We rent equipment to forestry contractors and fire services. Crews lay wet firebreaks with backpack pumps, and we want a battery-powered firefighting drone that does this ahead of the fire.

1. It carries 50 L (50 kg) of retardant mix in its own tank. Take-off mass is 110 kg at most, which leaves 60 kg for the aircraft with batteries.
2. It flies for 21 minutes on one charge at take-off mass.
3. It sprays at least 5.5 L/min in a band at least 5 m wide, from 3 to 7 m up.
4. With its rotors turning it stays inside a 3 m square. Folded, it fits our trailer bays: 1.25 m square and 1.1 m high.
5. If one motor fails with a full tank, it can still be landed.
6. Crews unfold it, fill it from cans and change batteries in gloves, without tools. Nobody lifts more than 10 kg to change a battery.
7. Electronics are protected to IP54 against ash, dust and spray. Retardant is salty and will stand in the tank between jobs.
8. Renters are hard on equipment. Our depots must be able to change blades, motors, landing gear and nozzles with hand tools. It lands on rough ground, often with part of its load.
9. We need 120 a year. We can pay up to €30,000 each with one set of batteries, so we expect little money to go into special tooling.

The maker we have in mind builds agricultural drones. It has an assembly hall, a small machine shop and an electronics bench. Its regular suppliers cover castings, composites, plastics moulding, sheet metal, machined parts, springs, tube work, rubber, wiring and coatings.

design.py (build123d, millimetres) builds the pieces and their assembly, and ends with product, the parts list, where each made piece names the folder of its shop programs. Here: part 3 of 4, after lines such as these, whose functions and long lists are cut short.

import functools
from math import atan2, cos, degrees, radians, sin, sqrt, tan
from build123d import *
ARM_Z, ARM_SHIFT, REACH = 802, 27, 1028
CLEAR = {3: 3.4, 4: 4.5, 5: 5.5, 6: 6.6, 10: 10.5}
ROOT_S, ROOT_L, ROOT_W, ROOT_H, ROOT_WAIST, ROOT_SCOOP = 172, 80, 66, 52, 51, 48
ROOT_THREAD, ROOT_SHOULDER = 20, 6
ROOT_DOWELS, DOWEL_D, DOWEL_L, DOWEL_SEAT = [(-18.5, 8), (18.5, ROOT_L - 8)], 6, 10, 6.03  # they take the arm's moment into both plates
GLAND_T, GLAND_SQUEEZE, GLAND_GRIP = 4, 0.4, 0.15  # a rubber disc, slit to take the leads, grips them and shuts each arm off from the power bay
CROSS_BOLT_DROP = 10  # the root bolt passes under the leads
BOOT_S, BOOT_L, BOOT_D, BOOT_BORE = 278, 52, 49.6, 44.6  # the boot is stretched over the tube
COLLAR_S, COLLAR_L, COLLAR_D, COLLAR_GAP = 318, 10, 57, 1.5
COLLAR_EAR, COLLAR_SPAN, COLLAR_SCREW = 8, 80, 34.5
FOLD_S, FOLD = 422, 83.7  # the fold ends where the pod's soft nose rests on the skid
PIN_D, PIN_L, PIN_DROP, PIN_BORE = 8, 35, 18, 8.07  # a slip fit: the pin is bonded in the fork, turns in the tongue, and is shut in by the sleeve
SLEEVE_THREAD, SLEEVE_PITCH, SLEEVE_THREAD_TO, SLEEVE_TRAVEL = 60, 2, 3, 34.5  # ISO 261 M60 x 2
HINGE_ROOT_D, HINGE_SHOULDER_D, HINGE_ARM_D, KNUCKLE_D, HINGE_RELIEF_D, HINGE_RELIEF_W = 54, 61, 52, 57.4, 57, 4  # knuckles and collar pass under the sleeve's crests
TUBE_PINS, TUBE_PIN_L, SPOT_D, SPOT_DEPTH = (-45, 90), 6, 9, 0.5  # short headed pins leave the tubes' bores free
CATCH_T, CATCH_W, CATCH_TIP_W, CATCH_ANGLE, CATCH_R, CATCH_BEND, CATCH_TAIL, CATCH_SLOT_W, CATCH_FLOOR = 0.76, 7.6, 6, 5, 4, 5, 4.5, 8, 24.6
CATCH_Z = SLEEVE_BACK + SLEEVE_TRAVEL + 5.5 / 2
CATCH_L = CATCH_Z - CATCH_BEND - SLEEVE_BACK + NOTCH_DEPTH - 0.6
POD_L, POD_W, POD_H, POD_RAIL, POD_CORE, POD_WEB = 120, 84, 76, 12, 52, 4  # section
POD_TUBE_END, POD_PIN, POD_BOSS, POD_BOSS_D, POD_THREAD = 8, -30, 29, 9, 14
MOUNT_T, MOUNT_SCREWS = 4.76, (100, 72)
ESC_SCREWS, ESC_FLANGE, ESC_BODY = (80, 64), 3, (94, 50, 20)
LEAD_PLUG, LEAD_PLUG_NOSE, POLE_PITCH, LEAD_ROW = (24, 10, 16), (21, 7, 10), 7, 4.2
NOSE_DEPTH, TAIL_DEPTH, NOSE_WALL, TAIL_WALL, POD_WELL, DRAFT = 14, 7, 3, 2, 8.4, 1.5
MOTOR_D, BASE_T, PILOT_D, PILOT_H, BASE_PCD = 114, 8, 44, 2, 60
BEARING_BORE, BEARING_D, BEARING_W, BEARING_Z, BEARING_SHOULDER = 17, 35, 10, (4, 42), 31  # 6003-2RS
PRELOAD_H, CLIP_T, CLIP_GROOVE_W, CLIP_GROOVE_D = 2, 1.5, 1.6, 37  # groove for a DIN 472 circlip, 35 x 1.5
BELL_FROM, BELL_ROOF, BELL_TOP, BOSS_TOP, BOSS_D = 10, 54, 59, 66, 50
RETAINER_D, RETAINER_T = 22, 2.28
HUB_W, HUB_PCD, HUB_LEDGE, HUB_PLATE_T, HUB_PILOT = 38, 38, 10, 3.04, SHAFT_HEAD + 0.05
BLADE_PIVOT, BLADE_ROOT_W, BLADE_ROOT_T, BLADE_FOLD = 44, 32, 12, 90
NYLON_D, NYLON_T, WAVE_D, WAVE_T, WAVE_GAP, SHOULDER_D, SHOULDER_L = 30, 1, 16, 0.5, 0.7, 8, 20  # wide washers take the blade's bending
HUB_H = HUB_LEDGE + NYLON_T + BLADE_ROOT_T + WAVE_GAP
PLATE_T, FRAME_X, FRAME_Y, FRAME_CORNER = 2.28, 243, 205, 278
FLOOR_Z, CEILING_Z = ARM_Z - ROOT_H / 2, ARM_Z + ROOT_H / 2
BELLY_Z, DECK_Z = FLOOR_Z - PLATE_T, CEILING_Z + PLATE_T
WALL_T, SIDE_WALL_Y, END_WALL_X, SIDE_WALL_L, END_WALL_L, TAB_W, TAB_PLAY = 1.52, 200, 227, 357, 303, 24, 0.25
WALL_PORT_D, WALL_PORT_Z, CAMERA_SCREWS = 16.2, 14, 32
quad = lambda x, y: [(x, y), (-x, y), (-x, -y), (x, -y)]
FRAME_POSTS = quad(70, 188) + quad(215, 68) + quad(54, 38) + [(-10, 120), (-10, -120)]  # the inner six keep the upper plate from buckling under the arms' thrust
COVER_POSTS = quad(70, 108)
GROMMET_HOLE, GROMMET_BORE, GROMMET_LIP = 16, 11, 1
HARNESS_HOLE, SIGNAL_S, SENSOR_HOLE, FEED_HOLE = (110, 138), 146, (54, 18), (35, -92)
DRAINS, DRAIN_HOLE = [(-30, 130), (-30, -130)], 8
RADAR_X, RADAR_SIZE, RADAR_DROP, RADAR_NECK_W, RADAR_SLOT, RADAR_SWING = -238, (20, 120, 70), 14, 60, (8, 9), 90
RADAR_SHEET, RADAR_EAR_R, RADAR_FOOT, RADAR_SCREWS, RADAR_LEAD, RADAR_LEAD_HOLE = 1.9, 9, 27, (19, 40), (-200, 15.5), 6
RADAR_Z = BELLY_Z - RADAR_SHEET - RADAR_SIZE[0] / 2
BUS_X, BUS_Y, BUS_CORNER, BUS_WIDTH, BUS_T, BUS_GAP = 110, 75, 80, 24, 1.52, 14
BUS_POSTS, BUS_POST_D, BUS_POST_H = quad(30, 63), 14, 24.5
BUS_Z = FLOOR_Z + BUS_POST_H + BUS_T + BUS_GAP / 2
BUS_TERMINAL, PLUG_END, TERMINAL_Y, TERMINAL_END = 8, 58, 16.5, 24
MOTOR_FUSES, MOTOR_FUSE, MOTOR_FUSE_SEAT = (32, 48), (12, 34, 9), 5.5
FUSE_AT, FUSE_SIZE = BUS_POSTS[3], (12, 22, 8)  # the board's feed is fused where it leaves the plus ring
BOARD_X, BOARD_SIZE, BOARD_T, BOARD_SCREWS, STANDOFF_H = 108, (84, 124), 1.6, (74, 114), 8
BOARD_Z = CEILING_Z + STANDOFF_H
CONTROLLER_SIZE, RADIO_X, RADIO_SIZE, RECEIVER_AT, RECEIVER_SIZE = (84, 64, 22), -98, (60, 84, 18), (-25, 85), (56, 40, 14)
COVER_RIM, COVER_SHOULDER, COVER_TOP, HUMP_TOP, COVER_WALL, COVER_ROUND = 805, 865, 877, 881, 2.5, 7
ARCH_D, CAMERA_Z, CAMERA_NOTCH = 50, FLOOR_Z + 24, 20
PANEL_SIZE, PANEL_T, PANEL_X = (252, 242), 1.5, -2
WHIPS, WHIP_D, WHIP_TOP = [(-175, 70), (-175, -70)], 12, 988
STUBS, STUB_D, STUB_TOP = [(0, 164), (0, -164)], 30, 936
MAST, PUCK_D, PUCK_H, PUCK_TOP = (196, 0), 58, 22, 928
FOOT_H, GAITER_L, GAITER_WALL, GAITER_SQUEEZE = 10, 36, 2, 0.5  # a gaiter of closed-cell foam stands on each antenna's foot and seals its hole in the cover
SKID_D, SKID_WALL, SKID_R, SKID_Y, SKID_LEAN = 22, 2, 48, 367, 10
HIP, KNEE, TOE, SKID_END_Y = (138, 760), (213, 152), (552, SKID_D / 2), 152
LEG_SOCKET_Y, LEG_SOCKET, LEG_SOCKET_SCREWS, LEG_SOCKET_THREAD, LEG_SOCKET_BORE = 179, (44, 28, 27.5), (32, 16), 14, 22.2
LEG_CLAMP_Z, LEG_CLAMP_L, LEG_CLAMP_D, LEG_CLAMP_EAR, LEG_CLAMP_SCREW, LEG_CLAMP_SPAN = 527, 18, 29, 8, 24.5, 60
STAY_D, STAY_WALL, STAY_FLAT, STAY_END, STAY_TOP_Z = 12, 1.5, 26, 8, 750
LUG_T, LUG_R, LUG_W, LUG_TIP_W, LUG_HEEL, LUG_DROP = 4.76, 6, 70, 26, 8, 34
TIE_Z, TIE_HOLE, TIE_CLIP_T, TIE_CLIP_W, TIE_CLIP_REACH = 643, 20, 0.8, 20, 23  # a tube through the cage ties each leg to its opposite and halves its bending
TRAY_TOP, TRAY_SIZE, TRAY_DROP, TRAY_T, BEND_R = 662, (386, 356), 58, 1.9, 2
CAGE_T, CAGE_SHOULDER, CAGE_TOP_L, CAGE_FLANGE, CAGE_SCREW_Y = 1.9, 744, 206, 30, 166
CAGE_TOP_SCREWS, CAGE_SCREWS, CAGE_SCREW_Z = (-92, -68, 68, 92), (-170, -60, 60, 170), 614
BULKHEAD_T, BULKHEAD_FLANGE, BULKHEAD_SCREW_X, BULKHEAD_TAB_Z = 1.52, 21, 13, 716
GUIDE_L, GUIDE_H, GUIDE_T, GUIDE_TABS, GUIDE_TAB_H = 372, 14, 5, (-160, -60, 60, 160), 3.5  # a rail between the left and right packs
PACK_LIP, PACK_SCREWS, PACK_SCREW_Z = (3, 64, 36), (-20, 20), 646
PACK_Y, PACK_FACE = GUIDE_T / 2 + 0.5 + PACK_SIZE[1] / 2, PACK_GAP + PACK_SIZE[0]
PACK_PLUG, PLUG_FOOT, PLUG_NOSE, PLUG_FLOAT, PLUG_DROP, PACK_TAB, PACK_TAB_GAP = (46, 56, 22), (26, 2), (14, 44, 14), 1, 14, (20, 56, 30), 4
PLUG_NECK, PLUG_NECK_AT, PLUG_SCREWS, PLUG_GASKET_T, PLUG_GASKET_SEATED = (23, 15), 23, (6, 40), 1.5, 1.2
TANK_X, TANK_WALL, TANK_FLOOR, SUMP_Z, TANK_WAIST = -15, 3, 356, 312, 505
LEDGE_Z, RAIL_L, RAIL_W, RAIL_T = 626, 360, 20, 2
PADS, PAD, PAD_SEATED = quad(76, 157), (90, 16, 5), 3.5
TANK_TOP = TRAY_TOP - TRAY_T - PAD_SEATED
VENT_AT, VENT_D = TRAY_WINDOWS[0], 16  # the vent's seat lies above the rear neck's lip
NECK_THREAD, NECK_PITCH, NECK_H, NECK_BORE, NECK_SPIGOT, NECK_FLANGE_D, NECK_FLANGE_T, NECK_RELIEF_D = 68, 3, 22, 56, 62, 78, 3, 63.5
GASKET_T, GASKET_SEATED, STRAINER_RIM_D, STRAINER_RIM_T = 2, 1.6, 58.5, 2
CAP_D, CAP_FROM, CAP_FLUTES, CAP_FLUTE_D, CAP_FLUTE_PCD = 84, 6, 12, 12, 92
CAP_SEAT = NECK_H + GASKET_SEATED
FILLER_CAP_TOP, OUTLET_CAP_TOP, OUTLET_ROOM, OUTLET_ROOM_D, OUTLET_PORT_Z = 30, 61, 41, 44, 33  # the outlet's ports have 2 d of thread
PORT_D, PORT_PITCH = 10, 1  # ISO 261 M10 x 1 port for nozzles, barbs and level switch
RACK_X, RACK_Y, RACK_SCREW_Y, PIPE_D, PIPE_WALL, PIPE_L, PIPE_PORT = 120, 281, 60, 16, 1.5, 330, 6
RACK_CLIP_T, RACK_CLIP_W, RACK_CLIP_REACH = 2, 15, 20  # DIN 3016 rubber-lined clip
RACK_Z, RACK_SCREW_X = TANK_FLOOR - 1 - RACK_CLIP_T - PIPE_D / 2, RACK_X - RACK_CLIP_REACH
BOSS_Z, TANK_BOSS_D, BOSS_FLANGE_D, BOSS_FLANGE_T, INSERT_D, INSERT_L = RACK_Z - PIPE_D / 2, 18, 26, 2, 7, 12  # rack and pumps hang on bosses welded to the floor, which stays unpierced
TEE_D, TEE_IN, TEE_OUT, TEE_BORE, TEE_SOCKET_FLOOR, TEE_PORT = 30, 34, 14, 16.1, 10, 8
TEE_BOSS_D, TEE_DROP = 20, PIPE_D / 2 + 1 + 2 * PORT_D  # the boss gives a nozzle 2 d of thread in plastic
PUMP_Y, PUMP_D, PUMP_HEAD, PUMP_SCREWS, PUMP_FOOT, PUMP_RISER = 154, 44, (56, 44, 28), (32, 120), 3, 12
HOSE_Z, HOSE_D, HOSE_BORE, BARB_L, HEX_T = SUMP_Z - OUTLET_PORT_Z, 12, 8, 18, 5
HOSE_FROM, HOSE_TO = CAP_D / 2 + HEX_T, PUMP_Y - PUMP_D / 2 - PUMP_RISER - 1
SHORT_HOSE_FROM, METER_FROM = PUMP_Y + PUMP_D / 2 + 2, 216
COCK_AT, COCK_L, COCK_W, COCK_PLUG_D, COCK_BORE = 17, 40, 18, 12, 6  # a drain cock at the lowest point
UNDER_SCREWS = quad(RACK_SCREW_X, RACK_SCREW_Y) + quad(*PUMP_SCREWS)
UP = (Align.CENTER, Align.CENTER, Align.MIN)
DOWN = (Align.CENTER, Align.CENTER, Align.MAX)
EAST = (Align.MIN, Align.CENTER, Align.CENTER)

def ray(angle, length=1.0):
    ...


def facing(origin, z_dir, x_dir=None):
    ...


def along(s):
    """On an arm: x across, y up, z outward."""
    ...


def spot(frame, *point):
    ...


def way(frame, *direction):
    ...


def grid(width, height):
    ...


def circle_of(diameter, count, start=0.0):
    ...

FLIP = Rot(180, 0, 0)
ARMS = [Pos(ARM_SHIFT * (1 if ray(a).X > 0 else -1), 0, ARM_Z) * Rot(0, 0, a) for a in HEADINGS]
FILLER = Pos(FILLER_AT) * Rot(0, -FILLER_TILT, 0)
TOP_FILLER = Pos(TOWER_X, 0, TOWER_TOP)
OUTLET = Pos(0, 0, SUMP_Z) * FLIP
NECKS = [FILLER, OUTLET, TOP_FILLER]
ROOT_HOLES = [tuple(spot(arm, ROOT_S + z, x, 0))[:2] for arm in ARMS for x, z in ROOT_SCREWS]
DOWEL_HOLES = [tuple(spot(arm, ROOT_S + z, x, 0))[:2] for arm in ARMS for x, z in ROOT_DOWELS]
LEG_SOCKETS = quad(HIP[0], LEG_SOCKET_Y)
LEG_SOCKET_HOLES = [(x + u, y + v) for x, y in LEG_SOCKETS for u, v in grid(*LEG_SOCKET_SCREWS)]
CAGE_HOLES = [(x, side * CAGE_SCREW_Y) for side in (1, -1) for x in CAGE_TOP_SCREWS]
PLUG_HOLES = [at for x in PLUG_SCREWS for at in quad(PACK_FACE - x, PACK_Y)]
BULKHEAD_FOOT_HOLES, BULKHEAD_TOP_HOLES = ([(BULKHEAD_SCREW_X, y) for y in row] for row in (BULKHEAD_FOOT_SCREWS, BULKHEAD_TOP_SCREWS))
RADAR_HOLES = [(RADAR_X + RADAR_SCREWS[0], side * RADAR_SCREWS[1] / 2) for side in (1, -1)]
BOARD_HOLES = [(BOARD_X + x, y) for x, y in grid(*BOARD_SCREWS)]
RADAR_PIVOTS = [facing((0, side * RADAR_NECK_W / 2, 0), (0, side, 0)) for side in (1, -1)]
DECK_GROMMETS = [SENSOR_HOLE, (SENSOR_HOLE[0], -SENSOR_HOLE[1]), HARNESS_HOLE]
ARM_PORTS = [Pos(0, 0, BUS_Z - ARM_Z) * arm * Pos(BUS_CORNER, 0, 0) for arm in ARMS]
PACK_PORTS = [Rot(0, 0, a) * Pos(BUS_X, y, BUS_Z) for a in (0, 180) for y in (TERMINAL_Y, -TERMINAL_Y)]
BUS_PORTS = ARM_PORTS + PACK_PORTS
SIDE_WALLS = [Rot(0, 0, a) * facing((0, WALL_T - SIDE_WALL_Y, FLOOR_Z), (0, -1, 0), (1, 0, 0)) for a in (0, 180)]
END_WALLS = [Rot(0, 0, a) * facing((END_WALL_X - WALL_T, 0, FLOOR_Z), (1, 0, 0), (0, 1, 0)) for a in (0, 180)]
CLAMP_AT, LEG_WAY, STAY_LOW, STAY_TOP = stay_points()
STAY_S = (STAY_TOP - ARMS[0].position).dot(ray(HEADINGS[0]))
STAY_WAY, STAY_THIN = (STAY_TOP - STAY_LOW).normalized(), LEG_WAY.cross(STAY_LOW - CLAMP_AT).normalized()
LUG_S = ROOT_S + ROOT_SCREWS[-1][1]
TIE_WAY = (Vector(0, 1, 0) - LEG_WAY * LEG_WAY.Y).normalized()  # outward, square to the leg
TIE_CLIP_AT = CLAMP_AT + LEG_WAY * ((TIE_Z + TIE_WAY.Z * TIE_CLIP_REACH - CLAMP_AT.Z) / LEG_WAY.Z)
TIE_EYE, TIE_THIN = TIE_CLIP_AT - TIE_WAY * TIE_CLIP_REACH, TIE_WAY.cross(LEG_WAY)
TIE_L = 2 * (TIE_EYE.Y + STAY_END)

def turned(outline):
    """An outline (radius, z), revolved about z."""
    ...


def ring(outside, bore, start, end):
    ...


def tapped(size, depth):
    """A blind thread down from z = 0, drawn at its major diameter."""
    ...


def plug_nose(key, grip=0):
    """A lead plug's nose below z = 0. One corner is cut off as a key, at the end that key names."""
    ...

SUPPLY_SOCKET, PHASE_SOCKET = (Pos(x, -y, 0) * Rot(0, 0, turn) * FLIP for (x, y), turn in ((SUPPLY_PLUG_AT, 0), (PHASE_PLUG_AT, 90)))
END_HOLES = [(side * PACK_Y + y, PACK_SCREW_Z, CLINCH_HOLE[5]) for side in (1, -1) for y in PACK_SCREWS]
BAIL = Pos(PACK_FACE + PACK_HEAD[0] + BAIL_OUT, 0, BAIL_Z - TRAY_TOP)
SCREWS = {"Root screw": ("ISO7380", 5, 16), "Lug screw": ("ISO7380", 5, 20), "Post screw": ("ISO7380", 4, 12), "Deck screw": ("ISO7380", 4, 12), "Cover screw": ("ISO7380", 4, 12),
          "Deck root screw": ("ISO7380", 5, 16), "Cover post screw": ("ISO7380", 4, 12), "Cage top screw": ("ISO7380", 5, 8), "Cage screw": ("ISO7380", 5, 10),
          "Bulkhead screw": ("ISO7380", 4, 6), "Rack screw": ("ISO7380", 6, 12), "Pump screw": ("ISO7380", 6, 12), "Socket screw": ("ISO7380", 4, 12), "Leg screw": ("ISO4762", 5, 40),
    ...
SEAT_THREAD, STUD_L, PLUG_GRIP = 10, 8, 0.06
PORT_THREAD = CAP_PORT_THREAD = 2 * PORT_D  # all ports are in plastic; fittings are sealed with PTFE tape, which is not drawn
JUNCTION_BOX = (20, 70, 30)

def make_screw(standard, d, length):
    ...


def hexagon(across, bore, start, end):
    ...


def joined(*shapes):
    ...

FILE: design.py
def make_circlip():
    """It lies in a bore, and has an eye at each side of its gap."""
    with BuildPart() as clip:
        with BuildSketch():
            Circle(CLIP_GROOVE_D / 2)
            with Locations((0, 0.7)):
                Circle(CLIP_GROOVE_D / 2 - 2.7, mode=Mode.SUBTRACT)
            eyes = [ray(90 + side * 20, CLIP_GROOVE_D / 2 - 3.2) for side in (1, -1)]
            with Locations(*eyes):
                Circle(2.6)
                Circle(1.25, mode=Mode.SUBTRACT)
            Rectangle(6, CLIP_GROOVE_D, align=(Align.CENTER, Align.MIN), mode=Mode.SUBTRACT)
        extrude(amount=CLIP_T)
    return clip.part


def make_tie_clip():
    """Round a leg along z; its two tabs lie toward +x and take the tie's end between them."""
    with BuildPart() as clip:
        with BuildSketch():
            Circle(SKID_D / 2 + TIE_CLIP_T)
            Rectangle(TIE_CLIP_REACH + 9, 2 * (STAY_WALL + TIE_CLIP_T), align=EAST[:2])
            Circle(SKID_D / 2, mode=Mode.SUBTRACT)
            Rectangle(2 * TIE_CLIP_REACH, 2 * STAY_WALL, align=EAST[:2], mode=Mode.SUBTRACT)
        extrude(amount=TIE_CLIP_W / 2, both=True)
        with Locations(facing((TIE_CLIP_REACH, 0, 0), (0, 1, 0))):
            Hole(CLEAR[5] / 2)
    return clip.part


def make_grommet(hole_d=GROMMET_HOLE, bore_d=GROMMET_BORE):
    lip, hole, bore = hole_d / 2 + GROMMET_LIP, hole_d / 2, bore_d / 2
    return turned([(bore, -1.5), (lip, -1.5), (lip, 0), (hole, 0), (hole, PLATE_T), (lip, PLATE_T), (lip, PLATE_T + 1.5), (bore, PLATE_T + 1.5)])


def make_bay_drain():
    """A snap-in umbrella valve under the lower plate: it lets water out and none in."""
    r = DRAIN_HOLE / 2
    return turned([(0, -2.5), (r + 1, -2), (r + 2.5, 0), (r, 0), (r, PLATE_T), (r + 0.6, PLATE_T), (r - 0.5, PLATE_T + 1.5), (r - 1.5, PLATE_T + 1.5), (r - 1.5, -1), (0, -1)])


def bus_tail():
    """It stands between the bus rings: the plus terminal above, the minus below."""
    with BuildPart() as tail:
        Box(2 * BUS_TERMINAL, 4 * BUS_TERMINAL, BUS_GAP, align=(Align.MAX, Align.CENTER, Align.CENTER))
        with Locations(*[turn * Pos(-BUS_TERMINAL, BUS_TERMINAL, BUS_GAP / 2) for turn in (Pos(), FLIP)]):
            add(tapped(6, SEAT_THREAD), mode=Mode.SUBTRACT)
    return tail.part


def make_bus_socket():
    with BuildPart() as socket:
        add(bus_tail())
        Box(22, 50, 22, align=EAST)
        with Locations((6, 0, 0)):
            Box(16, 44, 17, align=EAST, mode=Mode.SUBTRACT)
    return socket.part


def make_pack_terminal():
    """A pack's two leads are crimped into it."""
    return joined(bus_tail(), Box(TERMINAL_END, 4 * BUS_TERMINAL, 22, align=EAST))


def make_feed_fuse():
    return joined(ring(4, 0, -6, 0), Box(*FUSE_SIZE, align=UP))


def make_bus_plug():
    with BuildPart() as plug:
        with Locations((6, 0, 0)):
            Box(16, 44 + PLUG_GRIP, 17, align=EAST)
        with Locations((22, 0, 0)):
            Box(PLUG_END - 22, 46, 19, align=EAST)
        chamfer(plug.edges().filter_by(Axis.X).filter_by(lambda e: e.center().Z > 0), 2)
        with Locations(*[(x, 0, MOTOR_FUSE_SEAT) for x in MOTOR_FUSES]):
            Box(MOTOR_FUSE[0] - PLUG_GRIP, *MOTOR_FUSE[1:], align=UP, mode=Mode.SUBTRACT)
    return plug.part


def make_lead_plug(key):
    return joined(Box(*LEAD_PLUG, align=UP), plug_nose(key, PLUG_GRIP))


def make_pack_plug():
    """Its foot bears on the gasket, and its neck takes the leads through the lower plate."""
    with BuildPart() as plug:
        with Locations((0, 0, -PLUG_GASKET_SEATED)):
            Box(PACK_PLUG[0], *PLUG_FOOT, align=(Align.MAX, Align.CENTER, Align.MAX))
        with Locations((0, 0, -PLUG_GASKET_SEATED - PLUG_FOOT[1])):
            Box(*PACK_PLUG, align=(Align.MAX, Align.CENTER, Align.MAX))
        with Locations((0, 0, -PLUG_DROP)):
            Box(*PLUG_NOSE, align=EAST)
        chamfer(plug.edges().group_by(Axis.X)[-1], 2.5)
        with BuildSketch(Plane.XY.offset(2 * PLATE_T)):
            with Locations((-PLUG_NECK_AT, 0)):
                SlotOverall(*PLUG_NECK)
        extrude(amount=-2 * PLATE_T - PLUG_GASKET_SEATED)
        with Locations(*[(-x, 0, -PLUG_GASKET_SEATED) for x in PLUG_SCREWS]):
            add(tapped(4, SEAT_THREAD), mode=Mode.SUBTRACT)
    return plug.part


def finned_case(size, fins):
    with BuildPart() as case:
        with BuildSketch():
            RectangleRounded(*size[:2], 4)
        extrude(amount=size[2])
        with Locations((-size[0] / 6, 0, size[2])), GridLocations(0, size[1] / (fins + 1), 1, fins):
            Box(size[0] / 2, 3, 4, align=DOWN, mode=Mode.SUBTRACT)
    return case.part


def on_foot(across, *outline):
    """An antenna: an M6 stud, a foot, the shank that takes the gaiter, and the rest of its outline."""
    shank = across / 2 - GAITER_WALL
    return turned([(0, -STUD_L), (3, -STUD_L), (3, 0), (across / 2, 0), (across / 2, FOOT_H), (shank, FOOT_H), (shank, FOOT_H + GAITER_L + 2), *outline])


def make_whip_antenna():
    top = WHIP_TOP - DECK_Z
    return on_foot(WHIP_D, (3, top - 2), (2, top), (0, top))


def make_stub_antenna():
    top = STUB_TOP - DECK_Z
    return on_foot(STUB_D, (STUB_D / 2 - 3, 56), (STUB_D / 2 - 4, top - 3), (STUB_D / 2 - 7, top), (0, top))


MAST_L = PUCK_TOP - PUCK_H - DECK_Z


def make_compass_mast():
    return on_foot(WHIP_D, (WHIP_D / 2 - GAITER_WALL, MAST_L), (3, MAST_L), (3, MAST_L + STUD_L), (0, MAST_L + STUD_L))


def make_compass_puck():
    """It is screwed off the mast before the cover is lifted."""
    return turned([(0, SEAT_THREAD), (3, SEAT_THREAD), (3, 0), (5, 0), (12, 8), (PUCK_D / 2, 9), (PUCK_D / 2, PUCK_H - 5), (PUCK_D / 2 - 8, PUCK_H), (0, PUCK_H)])


def gaiter(across):
    bore = across / 2 - GAITER_WALL - 0.1
    return turned([(bore, 0), (across / 2, 0), (across / 2, GAITER_L - 4), (bore + 0.6, GAITER_L), (bore, GAITER_L)])


def make_radar():
    """About its pivot. The neck's square back stops it upright, its face stops it swung up, and its lead leaves by the slot."""
    thick, (slot_w, slot_depth) = RADAR_SIZE[0], RADAR_SLOT
    with BuildPart() as radar:
        with Locations((0, 0, thick / 2)):
            Box(thick, RADAR_NECK_W, RADAR_DROP + thick, align=DOWN)
        fillet(radar.edges().group_by(Axis.Z)[-1].sort_by(Axis.X)[0], thick / 2 + 2)
        chamfer(radar.faces().filter_by(Plane.XZ).edges(), 1.5)
        with BuildSketch(Plane.YZ):
            with Locations((0, -RADAR_DROP)):
                RectangleRounded(*RADAR_SIZE[1:], 6, align=(Align.CENTER, Align.MAX))
        extrude(amount=thick / 2, both=True)
        with Locations((0, 0, -slot_depth)):
            Box(thick, slot_w, thick, align=UP, mode=Mode.SUBTRACT)
        with Locations(*RADAR_PIVOTS):
            add(tapped(5, SEAT_THREAD), mode=Mode.SUBTRACT)
    return radar.part


def make_camera():
    """It looks along z; y is up, from the wall's port."""
    lens, front = CAMERA_Z - FLOOR_Z - WALL_PORT_Z, FRAME_X + 8 - END_WALL_X
    with BuildPart() as camera:
        with BuildSketch():
            with Locations((0, lens / 2)):
                RectangleRounded(CAMERA_SCREWS + 10, 32, 4)
        extrude(amount=front)
        with Locations((0, lens)):
            add(turned([(0, front), (CAMERA_NOTCH / 2 - 1, front), (CAMERA_NOTCH / 2 - 1, front + 12), (6, front + 12), (4, front + 10), (0, front + 10)]))
        with Locations(*[Pos(side * CAMERA_SCREWS / 2, 0, 0) * FLIP for side in (1, -1)]):
            add(tapped(3, SEAT_THREAD), mode=Mode.SUBTRACT)
    return camera.part


def make_stop_button():
    return turned([(0, -20), (7, -20), (7, -10), (8, -10), (8, 0), (10, 0), (10, 3), (7, 3), (7, 6), (11, 7), (11, 10), (7, 13), (0, 13)])


def port_fitting(bore, across, *outline, stub=PORT_THREAD):
    """A fitting with an M10 x 1 stub below z = 0, a hexagon."""
    shapes = [ring(PORT_D, bore, -stub, 0), hexagon(across, bore, 0, HEX_T)]
    return joined(*shapes, *([turned(outline)] if outline else []))


def make_hose_barb():
    return port_fitting(6, 14, (3, HEX_T), (HOSE_BORE / 2 + 0.2, HEX_T), (HOSE_BORE / 2 + 0.2, HEX_T + BARB_L - 3), (3.5, HEX_T + BARB_L), (3, HEX_T + BARB_L),
                        stub=CAP_PORT_THREAD)


def make_nozzle():
    return port_fitting(5, 17, (2.5, HEX_T), (8, HEX_T), (8, 12), (5, 14), (3.5, 17), (1, 17), (1, 13), (2.5, 11))


def make_level_switch():
    return joined(port_fitting(0, 17, stub=CAP_PORT_THREAD), ring(8, 0, -90, -CAP_PORT_THREAD), ring(8.8, 0, -86, -66))


def make_cock_body():
    """Its plug stands along y."""
    with BuildPart() as body:
        add(port_fitting(COCK_BORE, 14, stub=CAP_PORT_THREAD))
        add(ring(10, 0, HEX_T, COCK_L))
        with Locations(facing((0, 0, COCK_AT), (0, 1, 0))):
            Cylinder(COCK_W / 2, COCK_W)
            Cylinder(COCK_PLUG_D / 2 + 0.02, COCK_W - 4, mode=Mode.SUBTRACT)
            Cylinder(3.05, COCK_W, align=UP, mode=Mode.SUBTRACT)
        Cylinder(COCK_BORE / 2, 2 * COCK_L, mode=Mode.SUBTRACT)
    return body.part


def make_cock_plug():
    """It stands shut, with its bore and its wing across the passage."""
    with BuildPart() as plug:
        Cylinder(COCK_PLUG_D / 2, COCK_W - 4.1)
        Cylinder(3, COCK_W / 2 + 1, align=UP)
        with Locations((0, 0, COCK_W / 2 + 0.5)):
            Box(22, 6, 9, align=UP)
        Cylinder(COCK_BORE / 2, COCK_W, rotation=(0, 90, 0), mode=Mode.SUBTRACT)
    return plug.part


def make_tank_vent():
    return turned([(0, -10), (VENT_D / 2 - 1, -10), (VENT_D / 2, -9), (VENT_D / 2, 0), (13, 0), (13, 2), (11, 3), (0, 3)])


def make_rack_clip():
    """Round a tube along z; its tab lies toward +x, and is screwed to a boss from +y."""
    outside = PIPE_D / 2 + RACK_CLIP_T
    with BuildPart() as clip:
        Cylinder(outside, RACK_CLIP_W)
        with Locations((0, outside - RACK_CLIP_T / 2)):
            Box(RACK_CLIP_REACH + RACK_CLIP_W / 2, RACK_CLIP_T, RACK_CLIP_W, align=EAST)
        Hole(PIPE_D / 2)
        with Locations(facing((RACK_CLIP_REACH, 0, 0), (0, 1, 0))):
            Hole(CLEAR[6] / 2)
    return clip.part


def make_strainer():
    with BuildPart() as basket:
        r, rim, seat = NECK_BORE / 2, STRAINER_RIM_D / 2, NECK_H - STRAINER_RIM_T
        add(turned([(0, -60), (r - 6, -60), (r - 0.5, seat), (rim, seat), (rim, NECK_H), (r - 1.7, NECK_H), (r - 7.2, -58.8), (0, -58.8)]))
        with Locations(*[Rot(0, 0, a) * Pos(0, 0, -26) for a in (0, 60, 120)]):
            Box(NECK_BORE, 9, 56, mode=Mode.SUBTRACT)
    return basket.part

def make_spill_valve():
    """A duckbill: a hose or funnel pushes it open, and the liquid above it presses it shut."""
    r, seat = NECK_BORE / 2, NECK_H - STRAINER_RIM_T
    with BuildPart() as valve:
        add(turned([(r - 2, 8), (r + 0.2, 8), (r + 0.2, seat), (STRAINER_RIM_D / 2, seat), (STRAINER_RIM_D / 2, NECK_H), (r - 2, NECK_H)]))
        for wall, mode in ((0, Mode.ADD), (1.5, Mode.SUBTRACT)):
            with BuildSketch(Plane.XY.offset(8)):
                SlotOverall(2 * (r - wall), 2 * (r - wall) - 0.1)
            with BuildSketch(Plane.XY.offset(wall - 36)):
                SlotOverall(2 * (r - wall) - 4, 4 - 2 * wall)
            loft(mode=mode)
    return valve.part


def make_hose_clip():
    with BuildPart() as clip:
        Cylinder(HOSE_D / 2 + 0.5, 7)
        with Locations((HOSE_D / 2 + 1, 0, 0)):
            Box(4, 4, 7)
        Hole(HOSE_D / 2 - 0.15)
    return clip.part


PUMP_TOP, PUMP_BOTTOM = TANK_FLOOR - 1, HOSE_Z - 12
PUMP_NECK = PUMP_TOP - PUMP_HEAD[2]


def make_pump_case():
    """A motor under a three-chamber diaphragm head: in through a riser from -y, out toward +y, with a weep hole below. Diaphragm and valves are not drawn."""
    riser, reach = -(PUMP_D + PUMP_RISER) / 2, SHORT_HOSE_FROM + BARB_L - PUMP_Y
    with BuildPart() as case:
        add(turned([(0, PUMP_BOTTOM), (PUMP_D / 2 - 3, PUMP_BOTTOM), (PUMP_D / 2, PUMP_BOTTOM + 3), (PUMP_D / 2, PUMP_NECK), (0, PUMP_NECK)]))
        with BuildSketch(Plane.XY.offset(PUMP_NECK)):
            RectangleRounded(*PUMP_HEAD[:2], 10)
        extrude(amount=PUMP_HEAD[2])
        with BuildSketch(Plane.XY.offset(BOSS_Z)):
            with Locations((0, PUMP_SCREWS[1] - PUMP_Y + 6)):
                RectangleRounded(2 * PUMP_SCREWS[0] + 16, 28, 8)
            with Locations(*[(side * PUMP_SCREWS[0], PUMP_SCREWS[1] - PUMP_Y) for side in (1, -1)]):
                Circle(CLEAR[6] / 2, mode=Mode.SUBTRACT)
        extrude(amount=-PUMP_FOOT)
        with Locations((0, riser + 1, (HOSE_Z + RACK_Z) / 2)):
            Box(PUMP_RISER, PUMP_RISER + 2, RACK_Z - HOSE_Z + PUMP_RISER)
        for d, mode in ((HOSE_BORE + 0.4, Mode.ADD), (6, Mode.SUBTRACT)):
            for z, side, length in ((HOSE_Z, -1, PUMP_Y + riser - HOSE_TO + BARB_L), (RACK_Z, 1, reach - riser)):
                with Locations(facing((0, riser, z), (0, side, 0))):
                    Cylinder(d / 2, length, align=UP, mode=mode)
        with Locations((0, riser, (HOSE_Z + RACK_Z) / 2)):
            Cylinder(3.5, RACK_Z - HOSE_Z + 8, mode=Mode.SUBTRACT)
        add(ring(PUMP_D - 10, 0, PUMP_BOTTOM + 7, PUMP_NECK + 6), mode=Mode.SUBTRACT)
        add(ring(6.1, 0, PUMP_BOTTOM + 3, PUMP_NECK + 10), mode=Mode.SUBTRACT)
        with Locations((PUMP_D / 4, 0, PUMP_BOTTOM)):
            Cylinder(1.5, 8, align=UP, mode=Mode.SUBTRACT)
    return case.part


def make_pump_rotor():
    """Shaft, magnets, and the wobble plate that works the diaphragm."""
    with BuildPart() as rotor:
        add(turned([(0, PUMP_BOTTOM + 3.1), (3, PUMP_BOTTOM + 3.1), (3, HOSE_Z), (12, HOSE_Z + 2), (12, PUMP_NECK - 12), (3, PUMP_NECK - 10), (3, PUMP_NECK + 9.9), (0, PUMP_NECK + 9.9)]))
        with Locations((0, 0, PUMP_NECK)):
            Cylinder(PUMP_D / 2 - 7, 4, rotation=(6, 0, 0))
    return rotor.part


def make_flowmeter():
    """A hose barb below z = 0, and a spigot for the tee at the other end."""
    shoulder, end = RACK_Y - TEE_IN - METER_FROM, RACK_Y - TEE_SOCKET_FLOOR - METER_FROM
    return turned([(3, -BARB_L), (3.5, -BARB_L), (HOSE_BORE / 2 + 0.2, 3 - BARB_L), (HOSE_BORE / 2 + 0.2, 0), (9, 0), (13, 4), (13, shoulder - 10), (10, shoulder - 6), (10, shoulder),
                   (PIPE_D / 2, shoulder), (PIPE_D / 2, end), (3, end)])


def make_pipe_plug():
    r = PIPE_D / 2
    return turned([(0, -12), (r - PIPE_WALL - 0.5, -12), (r - PIPE_WALL - 0.05, -11), (r - PIPE_WALL - 0.05, 0), (r + 1, 0), (r + 1, 3), (r - 1, 5), (0, 5)])


def make_junction_box():
    with BuildPart() as box:
        Box(*JUNCTION_BOX, align=DOWN)
        with BuildSketch():
            SlotCenterToCenter(2 * RACK_SCREW_Y, 16, rotation=90)
            with Locations((0, RACK_SCREW_Y), (0, -RACK_SCREW_Y)):
                Circle(CLEAR[6] / 2, mode=Mode.SUBTRACT)
        extrude(amount=-PUMP_FOOT)
    return box.part


# ================================================================ Where every copy stands

ZENITH, NADIR = (0, 0, 1), (0, 0, -1)
SIDES = [Pos(), Rot(0, 0, 180)]
QUARTERS = quad(1, 1)
FOLDS = [arm * along(FOLD_S) for arm in ARMS]
PODS = [arm * along(REACH) for arm in ARMS]
POD_HALVES = [arm * Pos(REACH, 0, 0) * turn for arm in ARMS for turn in (Pos(), FLIP)]  # upper, then lower
MOTORS = [half * Pos(0, 0, POD_H / 2 + MOUNT_T) for half in POD_HALVES]
CONTROLLERS = [half * facing((0, POD_W / 2, 0), (0, 1, 0), (1, 0, 0)) for half in POD_HALVES]
ROTORS = [motor * Rot(0, 0, 0 if j % 2 else 90) for j, motor in enumerate(MOTORS)]
HUBS = [rotor * Pos(0, 0, BOSS_TOP) for rotor in ROTORS]
PIVOTS = [hub * turn * Pos(BLADE_PIVOT, 0, HUB_LEDGE) for hub in HUBS for turn in SIDES]
BLADES = [pivot * Pos(0, 0, NYLON_T + BLADE_ROOT_T / 2) * (FLIP if i // 2 % 2 else Pos()) for i, pivot in enumerate(PIVOTS)]
SENSES = [-1 if (j // 2 + j) % 2 == 0 else 1 for j in range(len(ROTORS))]  # 1: anticlockwise from above
POD_COVERS = [pod * turn * Pos(0, 0, POD_L / 2) for pod in PODS for turn in (Pos(), Rot(0, 180, 0))]
COLLARS = [arm * along(COLLAR_S + COLLAR_L / 2) * Rot(0, 0, a) for arm in ARMS for a in (90, 270)]
SOCKETS = [facing((x, y, HIP[1]), (0, -x, 0), (x, 0, 0)) for x, y in LEG_SOCKETS]
TRAY = Pos(0, 0, TRAY_TOP) * FLIP
RADAR = Pos(RADAR_X, 0, RADAR_Z)
PUMPS = [side * Pos(0, PUMP_Y, 0) for side in SIDES]
TEES = [side * facing((x, RACK_Y, RACK_Z), (0, 1, 0), (-1, 0, 0)) for side in SIDES for x in (-RACK_X, 0, RACK_X)]
PIPES = [side * facing((0, RACK_Y, RACK_Z), (-1, 0, 0), (0, -1, 0)) for side in SIDES]
PORT_BELOW = facing((0, -TEE_DROP, 0), (0, -1, 0))


def mirrored(vector, quarter):
    return Vector(vector.X * quarter[0], vector.Y * quarter[1], vector.Z)


def on_top(places, z):
    return [Pos(x, y, z) for x, y in places]


def beneath(places, z):
    return [Pos(x, y, z) * FLIP for x, y in places]


def through(frames, at, axis, half):
    """Places of a bolt's head and of its nut, half to each side of a point."""
    return [[frame * facing(Vector(at) + Vector(axis) * half * side, Vector(axis) * side) for frame in frames] for side in (1, -1)]


CLAMPS = [facing(mirrored(CLAMP_AT, q), mirrored(LEG_WAY, q), mirrored(STAY_LOW - CLAMP_AT, q)) * side for q in QUARTERS for side in SIDES]
STAYS = [facing(mirrored(STAY_LOW - STAY_WAY * STAY_END, q), mirrored(STAY_WAY, q), mirrored(STAY_THIN, q)) for q in QUARTERS]
STAY_BOLTS = through(ARMS, (STAY_S - LUG_T / 2, 0, STAY_TOP_Z - ARM_Z), (1, 0, 0), STAY_WALL + LUG_T / 2)
ROOT_BOLTS = through(ARMS, (ROOT_S + ROOT_L / 2, 0, -CROSS_BOLT_DROP), (0, 1, 0), ROOT_WAIST / 2)
TIE_CLIPS = [facing(mirrored(TIE_CLIP_AT, q), mirrored(LEG_WAY, q), mirrored(-TIE_WAY, q)) for q in QUARTERS]
TIE_BOLTS = through(TIE_CLIPS, (TIE_CLIP_REACH, 0, 0), (0, 1, 0), STAY_WALL + TIE_CLIP_T)
CATCHES = [fold * facing((0, CATCH_FLOOR, CATCH_Z), (0, 1, 0), NADIR) for fold in FOLDS]
PACKS = [side * Pos(0, y, TRAY_TOP) for side in SIDES for y in (PACK_Y, -PACK_Y)]
PACK_PLUGS = [pack * Pos(PACK_FACE, 0, BELLY_Z - TRAY_TOP) for pack in PACKS]
RAIL_Y = TRAY_SIZE[1] / 2 - TRAY_T
COCK = facing((-CAP_D / 2, 0, HOSE_Z), (-1, 0, 0), (0, 1, 0))


def pin_pair(frame, z, axis, outside):
    """The two pins on opposite sides of a tube's socket."""
    return [places[0] for places in through([frame], (0, 0, z), axis, outside / 2 - SPOT_DEPTH)]


PLACES = {
    # frame
    "Lower plate": [Pos(0, 0, BELLY_Z)], "Upper plate": [Pos(0, 0, CEILING_Z)], "Side wall": SIDE_WALLS, "End wall": END_WALLS,
    "Frame post": on_top(FRAME_POSTS, FLOOR_Z), "Post screw": beneath(FRAME_POSTS, BELLY_Z), "Deck screw": on_top(FRAME_POSTS, DECK_Z),
    "Root block": [arm * along(ROOT_S) for arm in ARMS], "Deck root screw": on_top(ROOT_HOLES, DECK_Z),
    "Root dowel": [Pos(x, y, z) for x, y in DOWEL_HOLES for z in (BELLY_Z, DECK_Z - DOWEL_L)], "Root gland": [arm * along(ROOT_S + (ROOT_SHOULDER - GLAND_T) / 2) for arm in ARMS],
    "Root screw": beneath([at for i, at in enumerate(ROOT_HOLES) if i % 4 < 2], BELLY_Z), "Lug screw": beneath([at for i, at in enumerate(ROOT_HOLES) if i % 4 > 1], BELLY_Z - LUG_T),
    "Cover post": on_top(COVER_POSTS, DECK_Z), "Cover post screw": beneath(COVER_POSTS, CEILING_Z), "Cover screw": on_top(COVER_POSTS, COVER_TOP + PANEL_T),
    "Cover": [Pos()], "Top panel": [Pos(0, 0, COVER_TOP)], "Cover seal": [Pos(0, 0, DECK_Z)],
    "Deck grommet": on_top(DECK_GROMMETS, CEILING_Z), "Harness grommet": on_top([HARNESS_HOLE], BELLY_Z), "Bay drain": on_top(DRAINS, BELLY_Z),
    # power and avionics
    "Bus ring": [Pos(0, 0, BUS_Z) * turn * Pos(0, 0, BUS_GAP / 2) for turn in (Pos(), FLIP)], "Bus socket": ARM_PORTS, "Bus plug": ARM_PORTS, "Pack terminal": PACK_PORTS,
    "Motor fuse": [port * Pos(x, 0, MOTOR_FUSE_SEAT) for port in ARM_PORTS for x in MOTOR_FUSES],
    "Terminal screw": [port * turn * Pos(-BUS_TERMINAL, BUS_TERMINAL, BUS_GAP / 2 + BUS_T) for turn in (Pos(), FLIP) for port in BUS_PORTS],
    "Feed fuse": on_top([FUSE_AT], BUS_Z + BUS_GAP / 2 + BUS_T), "Fuse nut": beneath([FUSE_AT], BUS_Z + BUS_GAP / 2),
    "Bus post": on_top(BUS_POSTS, FLOOR_Z), "Bus post screw": on_top(BUS_POSTS, BUS_Z - BUS_GAP / 2), "Bus foot screw": beneath(BUS_POSTS, BELLY_Z),
    "Hub board": [Pos(BOARD_X, 0, BOARD_Z)], "Board standoff": on_top(BOARD_HOLES, CEILING_Z), "Board screw": on_top(BOARD_HOLES, BOARD_Z + BOARD_T),
    "Flight controller": [Pos(0, 0, DECK_Z)], "Data radio": [Pos(RADIO_X, 0, DECK_Z)], "Positioning receiver": on_top([RECEIVER_AT], DECK_Z),
    "Whip antenna": on_top(WHIPS, DECK_Z), "Stub antenna": on_top(STUBS, DECK_Z), "Antenna nut": beneath([*WHIPS, *STUBS, MAST], CEILING_Z),
    "Whip gaiter": on_top([*WHIPS, MAST], DECK_Z + FOOT_H), "Stub gaiter": on_top(STUBS, DECK_Z + FOOT_H),
    "Compass mast": on_top([MAST], DECK_Z), "Compass puck": on_top([MAST], PUCK_TOP - PUCK_H), "Radar": [RADAR], "Radar screw": on_top(RADAR_HOLES, FLOOR_Z),
    "Radar bracket": beneath([(RADAR_X, 0)], BELLY_Z), "Radar nut": beneath(RADAR_HOLES, BELLY_Z - RADAR_SHEET), "Radar grommet": on_top([RADAR_LEAD], BELLY_Z),
    "Radar thumb screw": [RADAR * pivot * Pos(0, 0, RADAR_SHEET) for pivot in RADAR_PIVOTS],
    "Camera": [END_WALLS[1] * Pos(0, WALL_PORT_Z, WALL_T)], "Camera screw": [END_WALLS[1] * Pos(side * CAMERA_SCREWS / 2, WALL_PORT_Z, 0) * FLIP for side in (1, -1)],
    "Stop button": [END_WALLS[0] * Pos(0, WALL_PORT_Z, WALL_T)], "Button nut": [END_WALLS[0] * Pos(0, WALL_PORT_Z, 0) * FLIP],
    # arms
    "Inner tube": [arm * along(0) for arm in ARMS], "Outer tube": [arm * along(0) for arm in ARMS], "Root bolt": ROOT_BOLTS[0], "Root nut": ROOT_BOLTS[1],
    "Boot": [arm * along(BOOT_S) for arm in ARMS], "Boot collar": COLLARS,
    "Collar screw": [collar * facing((COLLAR_SCREW, COLLAR_GAP / 2 + COLLAR_EAR, 0), (0, 1, 0)) for collar in COLLARS],
    "Hinge root": FOLDS, "Hinge arm": FOLDS, "Lock sleeve": FOLDS, "Hinge pin": [fold * facing((-PIN_L / 2, -PIN_DROP, 0), (1, 0, 0)) for fold in FOLDS],
    "Catch": CATCHES, "Catch screw": [catch * Pos(0, 0, CATCH_T) for catch in CATCHES],
    "Inner tube pin": [pin for fold in FOLDS for pin in pin_pair(fold, TUBE_PINS[0], (0, 1, 0), HINGE_ROOT_D)],
    "Outer tube pin": [pin for fold in FOLDS for pin in pin_pair(fold, TUBE_PINS[1], (0, 1, 0), HINGE_ARM_D)],
    # pods
    "Pod bracket": PODS, "Pod pin": [pin for pod in PODS for pin in pin_pair(pod, POD_PIN, (1, 0, 0), POD_CORE)], "Nose cover": POD_COVERS[0::2], "Tail cover": POD_COVERS[1::2],
    "Pod cover screw": [cover * Pos(0, y, wall) for cover, wall in zip(POD_COVERS, (NOSE_WALL, TAIL_WALL) * 4) for y in (POD_BOSS, -POD_BOSS)],
    "Supply plug": [case * SUPPLY_SOCKET for case in CONTROLLERS], "Phase plug": [case * PHASE_SOCKET for case in CONTROLLERS],
    "Motor plate": [motor * Pos(0, 0, -MOUNT_T) for motor in MOTORS], "Mount screw": [motor * at for motor in MOTORS for at in on_top(grid(*MOUNT_SCREWS), 0)],
    "Speed controller": CONTROLLERS, "Controller screw": [case * at for case in CONTROLLERS for at in on_top(grid(*ESC_SCREWS), ESC_FLANGE)],
    "Motor base": MOTORS, "Stator": MOTORS, "Motor screw": [motor * at for motor in MOTORS for at in beneath(circle_of(BASE_PCD, 4, 45), -MOUNT_T)],
    "Bearing outer ring": [motor * Pos(0, 0, z) for motor in MOTORS for z in BEARING_Z], "Bearing inner ring": [motor * Pos(0, 0, z) for motor in MOTORS for z in BEARING_Z],
    "Circlip": [motor * Pos(0, 0, BEARING_Z[0] - CLIP_T) for motor in MOTORS], "Wave spring": [motor * Pos(0, 0, BEARING_Z[1] - PRELOAD_H) for motor in MOTORS],
    # rotors
    "Bearing spacer": [rotor * Pos(0, 0, BEARING_Z[0] + BEARING_W) for rotor in ROTORS],
    "Bell": ROTORS, "Magnet ring": ROTORS, "Motor shaft": ROTORS, "Shaft retainer": [rotor * Pos(0, 0, BEARING_Z[0]) * FLIP for rotor in ROTORS],
    "Shaft screw": [rotor * Pos(0, 0, BEARING_Z[0] - RETAINER_T) * FLIP for rotor in ROTORS], "Rotor hub": HUBS, "Hub plate": [hub * Pos(0, 0, HUB_H) for hub in HUBS],
    "Hub screw": [hub * at for hub in HUBS for at in on_top(circle_of(HUB_PCD, 4, 45), HUB_H + HUB_PLATE_T)],
    "Blade washer": PIVOTS, **{name: [pivot * Pos(0, 0, NYLON_T + BLADE_ROOT_T) for pivot in PIVOTS] for name in ("Wave washer", "Blade shim")},
    "Blade bolt": [pivot * Pos(0, 0, HUB_H + HUB_PLATE_T - HUB_LEDGE) for pivot in PIVOTS], "Blade nut": [pivot * Pos(0, 0, -HUB_LEDGE) * FLIP for pivot in PIVOTS],
    "Clockwise blade": [at for i, at in enumerate(BLADES) if SENSES[i // 2] < 0], "Anticlockwise blade": [at for i, at in enumerate(BLADES) if SENSES[i // 2] > 0],
    # landing gear
    "Skid": SIDES, "Leg socket": SOCKETS, "Socket screw": on_top(LEG_SOCKET_HOLES, FLOOR_Z), "Leg screw": [socket * facing((LEG_SOCKET[0] / 2, 0, 0), (1, 0, 0)) for socket in SOCKETS],
    "Cross bar": [facing((side * HIP[0], 0, HIP[1]), (0, 1, 0), (1, 0, 0)) for side in (1, -1)],
    "Leg clamp": CLAMPS, "Clamp screw": [clamp * facing((LEG_CLAMP_SCREW, STAY_WALL + LEG_CLAMP_EAR, 0), (0, 1, 0)) for clamp in CLAMPS],
    "Stay": STAYS[0::2], "Mirrored stay": STAYS[1::2], "Stay lug": [arm * Pos(LUG_S, 0, BELLY_Z - ARM_Z) * FLIP for arm in ARMS], "Stay bolt": STAY_BOLTS[0], "Stay nut": STAY_BOLTS[1],
    "Leg tie": [side * facing((TIE_EYE.X, -TIE_L / 2, TIE_Z), (0, 1, 0), TIE_THIN) for side in SIDES], "Tie clip": TIE_CLIPS, "Tie bolt": TIE_BOLTS[0], "Tie nut": TIE_BOLTS[1],
    # battery cage
    "Cage panel": [side * facing((0, TRAY_SIZE[1] / 2 + CAGE_T, 0), (0, -1, 0), (1, 0, 0)) for side in SIDES], "Battery tray": [TRAY],
    "Cage nut": beneath(CAGE_HOLES, BELLY_Z - CAGE_T), "Cage top screw": on_top(CAGE_HOLES, FLOOR_Z),
    "Tray nut": [side * facing((TRAY_SIZE[0] / 2 - TRAY_T, y, z), (-1, 0, 0)) for side in SIDES for y, z, _ in END_HOLES],
    "Cage screw": [side * facing((x, TRAY_SIZE[1] / 2 + CAGE_T, CAGE_SCREW_Z), (0, 1, 0)) for side in SIDES for x in CAGE_SCREWS],
    "Bulkhead": [facing((-BULKHEAD_T / 2, 0, 0), (1, 0, 0), (0, 1, 0))], "Pack guide": [facing((0, GUIDE_T / 2, TRAY_TOP), (0, -1, 0), (1, 0, 0))],
    "Bulkhead nut": beneath(BULKHEAD_FOOT_HOLES, TRAY_TOP - TRAY_T) + beneath(BULKHEAD_TOP_HOLES, BELLY_Z - BULKHEAD_T),
    "Bulkhead screw": on_top(BULKHEAD_FOOT_HOLES, TRAY_TOP + BULKHEAD_T) + on_top(BULKHEAD_TOP_HOLES, FLOOR_Z),
    "Tank rail": [side * facing((0, RAIL_Y, LEDGE_Z), (-1, 0, 0), NADIR) for side in SIDES], "Tank pad": beneath(PADS, TRAY_TOP - TRAY_T),
    "Rail nut": [side * facing((x, RAIL_Y - RAIL_T, CAGE_SCREW_Z), (0, -1, 0)) for side in SIDES for x in CAGE_SCREWS],
    "Battery pack": PACKS, "Pack bail": [pack * BAIL for pack in PACKS],
    "Pack plug": PACK_PLUGS, "Plug gasket": [plug * Pos(0, 0, -PLUG_GASKET_T) for plug in PACK_PLUGS], "Plug screw": on_top(PLUG_HOLES, FLOOR_Z),
    "Thumb screw": [pack * facing((PACK_FACE, y, PACK_SCREW_Z - TRAY_TOP), (1, 0, 0)) for pack in PACKS for y in PACK_SCREWS],
    # tank and spray rack
    "Tank": [Pos()], "Tank neck": NECKS, "Filler cap": [FILLER, TOP_FILLER], "Outlet cap": [OUTLET], "Cap gasket": [neck * Pos(0, 0, CAP_SEAT) for neck in NECKS],
    "Strainer": [TOP_FILLER], "Spill valve": [FILLER], "Tank vent": on_top([VENT_AT], TANK_TOP), "Level switch": [OUTLET * Pos(0, 0, OUTLET_CAP_TOP)],
    "Tank boss": beneath(UNDER_SCREWS, BOSS_Z), "Boss insert": beneath(UNDER_SCREWS, BOSS_Z), "Cock body": [COCK], "Cock plug": [COCK * facing((0, 0, COCK_AT), (0, 1, 0), (1, 0, 0))],
    "Hose barb": [side * facing((0, CAP_D / 2, HOSE_Z), (0, 1, 0)) for side in SIDES], "Hose": [side * facing((0, 0, HOSE_Z), (0, 1, 0)) for side in SIDES],
    "Hose clip": [side * facing((0, y, HOSE_Z), (0, 1, 0), NADIR) for side in SIDES for y in (HOSE_FROM + 8, HOSE_TO - 8)],
    "Short hose": [side * facing((0, 0, RACK_Z), (0, 1, 0)) for side in SIDES],
    "Short hose clip": [side * facing((0, y, RACK_Z), (0, 1, 0), NADIR) for side in SIDES for y in (SHORT_HOSE_FROM + 8, METER_FROM - 8)],
    "Pump case": PUMPS, "Pump rotor": PUMPS, "Pump screw": beneath(quad(*PUMP_SCREWS), BOSS_Z - PUMP_FOOT),
    "Flowmeter": [side * facing((0, METER_FROM, RACK_Z), (0, 1, 0)) for side in SIDES],
    "Cross tube": [facing((x, 0, RACK_Z), (0, 1, 0), (-1, 0, 0)) for x in (RACK_X, -RACK_X)], "Junction box": [Pos(RACK_SCREW_X, 0, BOSS_Z - RACK_CLIP_T)],
    "Rack clip": [side * facing((RACK_X, y, RACK_Z), (0, -1, 0), (-1, 0, 0)) for side in SIDES for y in (RACK_SCREW_Y, -RACK_SCREW_Y)],
    "Rack screw": [Pos(x, y, BOSS_Z - RACK_CLIP_T - PUMP_FOOT * (x > 0)) * FLIP for x, y in quad(RACK_SCREW_X, RACK_SCREW_Y)],
    "Spray pipe": PIPES, "Spray tee": TEES, "Pipe plug": [pipe * turn * Pos(0, 0, PIPE_L / 2) for pipe in PIPES for turn in (Pos(), FLIP)],
    "Nozzle": [tee * PORT_BELOW for i, tee in enumerate(TEES) if i % 3 != 1], "Drain plug": [tee * PORT_BELOW for tee in TEES[1::3]],
}


def copies(name, shape=None):
    shape = shape or make_screw(*SCREWS[name])
    return [place * shape for place in PLACES[name]]


def of(name, unit=0, units=1):
    """Names of the copies that belong to one of several like units (arms, motors, sides)."""
    each = len(PLACES[name]) // units
    return [f"{name}-{i + 1}" for i in range(unit * each, (unit + 1) * each)]


def place_of(copy):
    name, _, number = copy.rpartition("-")
    return PLACES[name][int(number) - 1]


def blade_name(i):
    sense = SENSES[i // 2]
    return f"{'Clockwise' if sense < 0 else 'Anticlockwise'} blade-{2 * SENSES[:i // 2].count(sense) + i % 2 + 1}"


def xyz(vector):
    return [round(v, 4) + 0.0 for v in vector]


# ================================================================ Bodies, joins and joints

def gathered(names, unit, units):
    return [copy for name in names for copy in of(name, unit, units)]


def pairs(first, second, kind):
    """Joins each copy of the more numerous piece to its share of the other."""
    a, b = of(first), of(second)
    count = max(len(a), len(b))
    return [[a[i * len(a) // count], b[i * len(b) // count], kind] for i in range(count)]


ON_ARM = ["Outer tube", "Hinge arm", "Catch", "Catch screw", "Outer tube pin", "Pod bracket", "Pod pin", "Nose cover", "Tail cover", "Pod cover screw", "Motor plate", "Mount screw",
          "Speed controller", "Controller screw", "Supply plug", "Phase plug", "Motor base", "Stator", "Motor screw", "Bearing outer ring", "Circlip", "Wave spring"]
ON_ROTOR = ["Bell", "Magnet ring", "Motor shaft", "Bearing inner ring", "Bearing spacer", "Shaft retainer", "Shaft screw", "Rotor hub", "Hub plate", "Hub screw", "Blade washer",
            "Wave washer", "Blade shim", "Blade bolt", "Blade nut"]
WETTED = ["Rack screw", "Pump screw"]
ROTOR_NAMES = [f"{level} rotor {k + 1}" for k in range(4) for level in ("upper", "lower")]
BLADE_NAMES = [f"{rotor} blade {letter}" for rotor in ROTOR_NAMES for letter in "ab"]
UNLOCKED = 360 * SLEEVE_TRAVEL / SLEEVE_PITCH


def stowed(k):
    """Before an arm is folded, its catch is pressed, its sleeve is run back over it, and its blades are laid along it."""
    pose = {f"catch {k + 1}": CATCH_ANGLE, f"lock {k + 1}": UNLOCKED, ROTOR_NAMES[2 * k + 1]: 90}
    return pose | {BLADE_NAMES[4 * k + i]: BLADE_FOLD * side for i, side in enumerate((1, -1, 1, -1))}


def mechanism():
    """At 110 kg the rotors hover at 1800 rpm with 8 to 10 N m; 2430 rpm and 18 N m give 1.8 times that lift."""
    bodies, joints, limbs, stops, drives = {"frame": ["Lower plate-1"]}, [], [], [], []
    for k, fold in enumerate(FOLDS):
        arm, n = f"arm {k + 1}", k + 1
        bodies |= {arm: gathered(ON_ARM, k, 4), f"sleeve {n}": of("Lock sleeve", k, 4)}
        joints += [{"name": f"fold {n}", "type": "hinge", "on": "frame", "moves": arm, "at": xyz(spot(fold, 0, -PIN_DROP, 0)), "axis": xyz(way(fold, 1, 0, 0)), "range": [0, FOLD],
                    "after": stowed(k), "holds_by": [f"Lock sleeve-{n}", f"Hinge root-{n}"]},
                   {"name": f"lock {n}", "type": "screw", "on": arm, "moves": f"sleeve {n}", "at": xyz(fold.position), "axis": xyz(way(fold, 0, 0, 1)), "pitch": SLEEVE_PITCH,
                    "range": [0, UNLOCKED], "after": {f"catch {n}": CATCH_ANGLE}, "holds_by": [f"Catch-{n}", f"Lock sleeve-{n}"]}]
        limbs.append({"name": f"catch {n}", "of": f"Catch-{n}", "box": [[CATCH_BEND, -CATCH_W, -1], [CATCH_BEND + CATCH_L + 1, CATCH_W, 6]],
                      "at": xyz(spot(CATCHES[k], CATCH_BEND, 0, CATCH_T / 2)), "axis": xyz(way(CATCHES[k], 0, 1, 0)), "range": [0, CATCH_ANGLE]})
        stops += [{"joint": f"fold {n}", "at": FOLD, "between": [f"Nose cover-{n}", f"Skid-{k // 2 + 1}"]},
                  {"joint": f"lock {n}", "at": 0, "between": [f"Lock sleeve-{n}", f"Hinge arm-{n}"]},
                  {"joint": f"lock {n}", "at": UNLOCKED, "between": [f"Lock sleeve-{n}", f"Catch screw-{n}"]}]
    for j, name in enumerate(ROTOR_NAMES):
        bodies[name] = gathered(ON_ROTOR, j, 8)
        joints.append({"name": name, "type": "hinge", "on": f"arm {j // 2 + 1}", "moves": name, "at": xyz(MOTORS[j].position), "axis": [0, 0, 1]})
        drives.append({"joint": name, "by": [f"Stator-{j + 1}", f"Magnet ring-{j + 1}"], "rated": 11, "peak": 19, "speed": 2500 * 6, "brake": False})
    for i, name in enumerate(BLADE_NAMES):
        bodies[name] = [blade_name(i)]
        joints.append({"name": name, "type": "hinge", "on": ROTOR_NAMES[i // 2], "moves": name, "at": xyz(BLADES[i].position), "axis": [0, 0, 1], "range": [-BLADE_FOLD, BLADE_FOLD],
                       "holds_by": [f"Wave washer-{i + 1}", blade_name(i)]})
        stops += [{"joint": name, "at": end, "between": [blade_name(i), f"Rotor hub-{i // 2 + 1}"]} for end in (-BLADE_FOLD, BLADE_FOLD)]
    for n, pump in enumerate(PUMPS, 1):
        bodies[f"pump {n}"] = [f"Pump rotor-{n}"]
        joints.append({"name": f"pump {n}", "type": "hinge", "on": "frame", "moves": f"pump {n}", "at": xyz(spot(pump, 0, 0, RACK_Z)), "axis": [0, 0, 1]})
        drives.append({"joint": f"pump {n}", "by": [f"Pump case-{n}", f"Pump rotor-{n}"], "rated": 0.14, "peak": 0.3, "speed": 3000 * 6, "brake": False})
    for n, (name, neck) in enumerate((("filler cap", FILLER), ("top cap", TOP_FILLER)), 1):
        gasket = f"Cap gasket-{2 * n - 1}"
        bodies[name] = [f"Filler cap-{n}", gasket]
        joints.append({"name": name, "type": "screw", "on": "frame", "moves": name, "at": xyz(neck.position), "axis": xyz(way(neck, 0, 0, 1)), "pitch": NECK_PITCH,
                       "range": [0, 360 * (NECK_H - CAP_FROM + 2) / NECK_PITCH], "comes_out": True, "holds_by": [gasket, f"Tank neck-{2 * n - 1}"]})
    bodies["drain cock"] = ["Cock plug-1"]
    joints.append({"name": "drain cock", "type": "hinge", "on": "frame", "moves": "drain cock", "at": xyz(spot(COCK, 0, 0, COCK_AT)), "axis": [0, 0, 1],
                   "holds_by": ["Cock plug-1", "Cock body-1"]})
    for n, bail in enumerate(PLACES["Pack bail"], 1):
        bodies[f"bail {n}"] = [f"Pack bail-{n}"]
        joints.append({"name": f"bail {n}", "type": "hinge", "on": "frame", "moves": f"bail {n}", "at": xyz(bail.position), "axis": xyz(way(bail, 0, -1, 0)), "slack": True})
    bodies["radar"] = ["Radar-1", *of("Radar thumb screw")]
    joints.append({"name": "radar", "type": "hinge", "on": "frame", "moves": "radar", "at": xyz(RADAR.position), "axis": [0, 1, 0], "range": [0, RADAR_SWING],
                   "holds_by": ["Radar thumb screw-1", "Radar bracket-1"]})
    stops += [{"joint": "radar", "at": end, "between": ["Radar-1", "Radar bracket-1"]} for end in (0, RADAR_SWING)]
    return {"bodies": bodies, "joints": joints, "limbs": limbs, "stops": stops, "drives": drives}

def joins():
    bonded = [("Inner tube", "Root block"), ("Inner tube", "Hinge root"), ("Outer tube", "Hinge arm"), ("Outer tube", "Pod bracket"), ("Stator", "Motor base"), ("Magnet ring", "Bell"),
              ("Inner tube pin", "Hinge root"), ("Outer tube pin", "Hinge arm"), ("Pod pin", "Pod bracket"), ("Hinge pin", "Hinge root"), ("Root dowel", "Root block"),
              ("Spray tee", "Spray pipe"), ("Pipe plug", "Spray pipe"), ("Cover seal", "Upper plate"), ("Tank pad", "Battery tray")]
    # The three modules stand on double-sided damping tape, which is listed as glue and not drawn
    bonded += [(module, "Upper plate") for module in ("Flight controller", "Data radio", "Positioning receiver")]
    pressed = [("Motor shaft", "Bell"), ("Tray nut", "Battery tray"), ("Cage nut", "Cage panel"), ("Rail nut", "Tank rail"), ("Radar nut", "Radar bracket"), ("Board standoff", "Upper plate"),
               ("Boss insert", "Tank boss"), ("Short hose", "Flowmeter"), ("Short hose", "Pump case"), ("Hose", "Hose barb"), ("Hose", "Pump case"), ("Boot", "Inner tube"),
               ("Stub gaiter", "Stub antenna"), ("Root gland", "Root block")]
    # Sprung contacts and latches hold these plugs and fuses
    pressed += [("Bus plug", "Bus socket"), ("Motor fuse", "Bus plug"), ("Supply plug", "Speed controller"), ("Phase plug", "Speed controller")]
    snapped = [("Circlip", "Motor base"), ("Deck grommet", "Upper plate"), ("Harness grommet", "Lower plate"), ("Radar grommet", "Lower plate"), ("Bay drain", "Lower plate")]
    welded = [("Tank neck", "Tank"), ("Tank vent", "Tank"), ("Tank boss", "Tank")]
    clamped = [("Hose clip", "Hose"), ("Short hose clip", "Short hose"), ("Rack clip", "Cross tube"), ("Boot collar", "Boot"), ("Leg clamp", "Skid"), ("Tie clip", "Skid")]
    kinds = {"glue": bonded, "press": pressed, "snap": snapped, "weld": welded, "clamp": clamped}
    return [*[join for kind, some in kinds.items() for pair in some for join in pairs(*pair, kind)],
            *[[lower, base, "press"] for lower, base in zip(of("Bearing outer ring")[0::2], of("Motor base"))],
            *[[nut, sheet, "press"] for i, sheet in enumerate(("Battery tray-1", "Bulkhead-1")) for nut in of("Bulkhead nut", i, 2)],
            *[[gaiter, rod, "press"] for gaiter, rod in zip(of("Whip gaiter"), of("Whip antenna") + of("Compass mast"))],
            ["Spill valve-1", "Tank neck-1", "press"], ["Strainer-1", "Tank neck-3", "rests"],
            *[[f"Spray tee-{tee}", f"Cross tube-{tube}", "glue"] for tee, tube in ((1, 2), (3, 1), (4, 1), (6, 2))],
            ["Flowmeter-1", "Spray tee-2", "glue"], ["Flowmeter-2", "Spray tee-5", "glue"]]


# ================================================================ Order of assembly

def put(some, direction=None, travel=40, **more):
    step = {"put": [some] if isinstance(some, str) else some}
    return [step | ({"from": xyz(direction), "travel": travel} if direction else {}) | more]


def seat(some, travel=None, side=1):
    """Steps that bring copies in along their own z; those that come the same way share a step."""
    ways = {}
    for copy in of(some) if isinstance(some, str) else some:
        ways.setdefault(tuple(xyz(way(place_of(copy), 0, 0, side))), []).append(copy)
    return [step for direction, batch in ways.items() for step in put(batch, direction, travel or SCREWS.get(batch[0].rpartition("-")[0], (0, 0, 12))[2] + 2)]


def group(name, steps, direction, travel):
    return [{"group": name, "steps": steps}, *put(f"@{name}", direction, travel)]
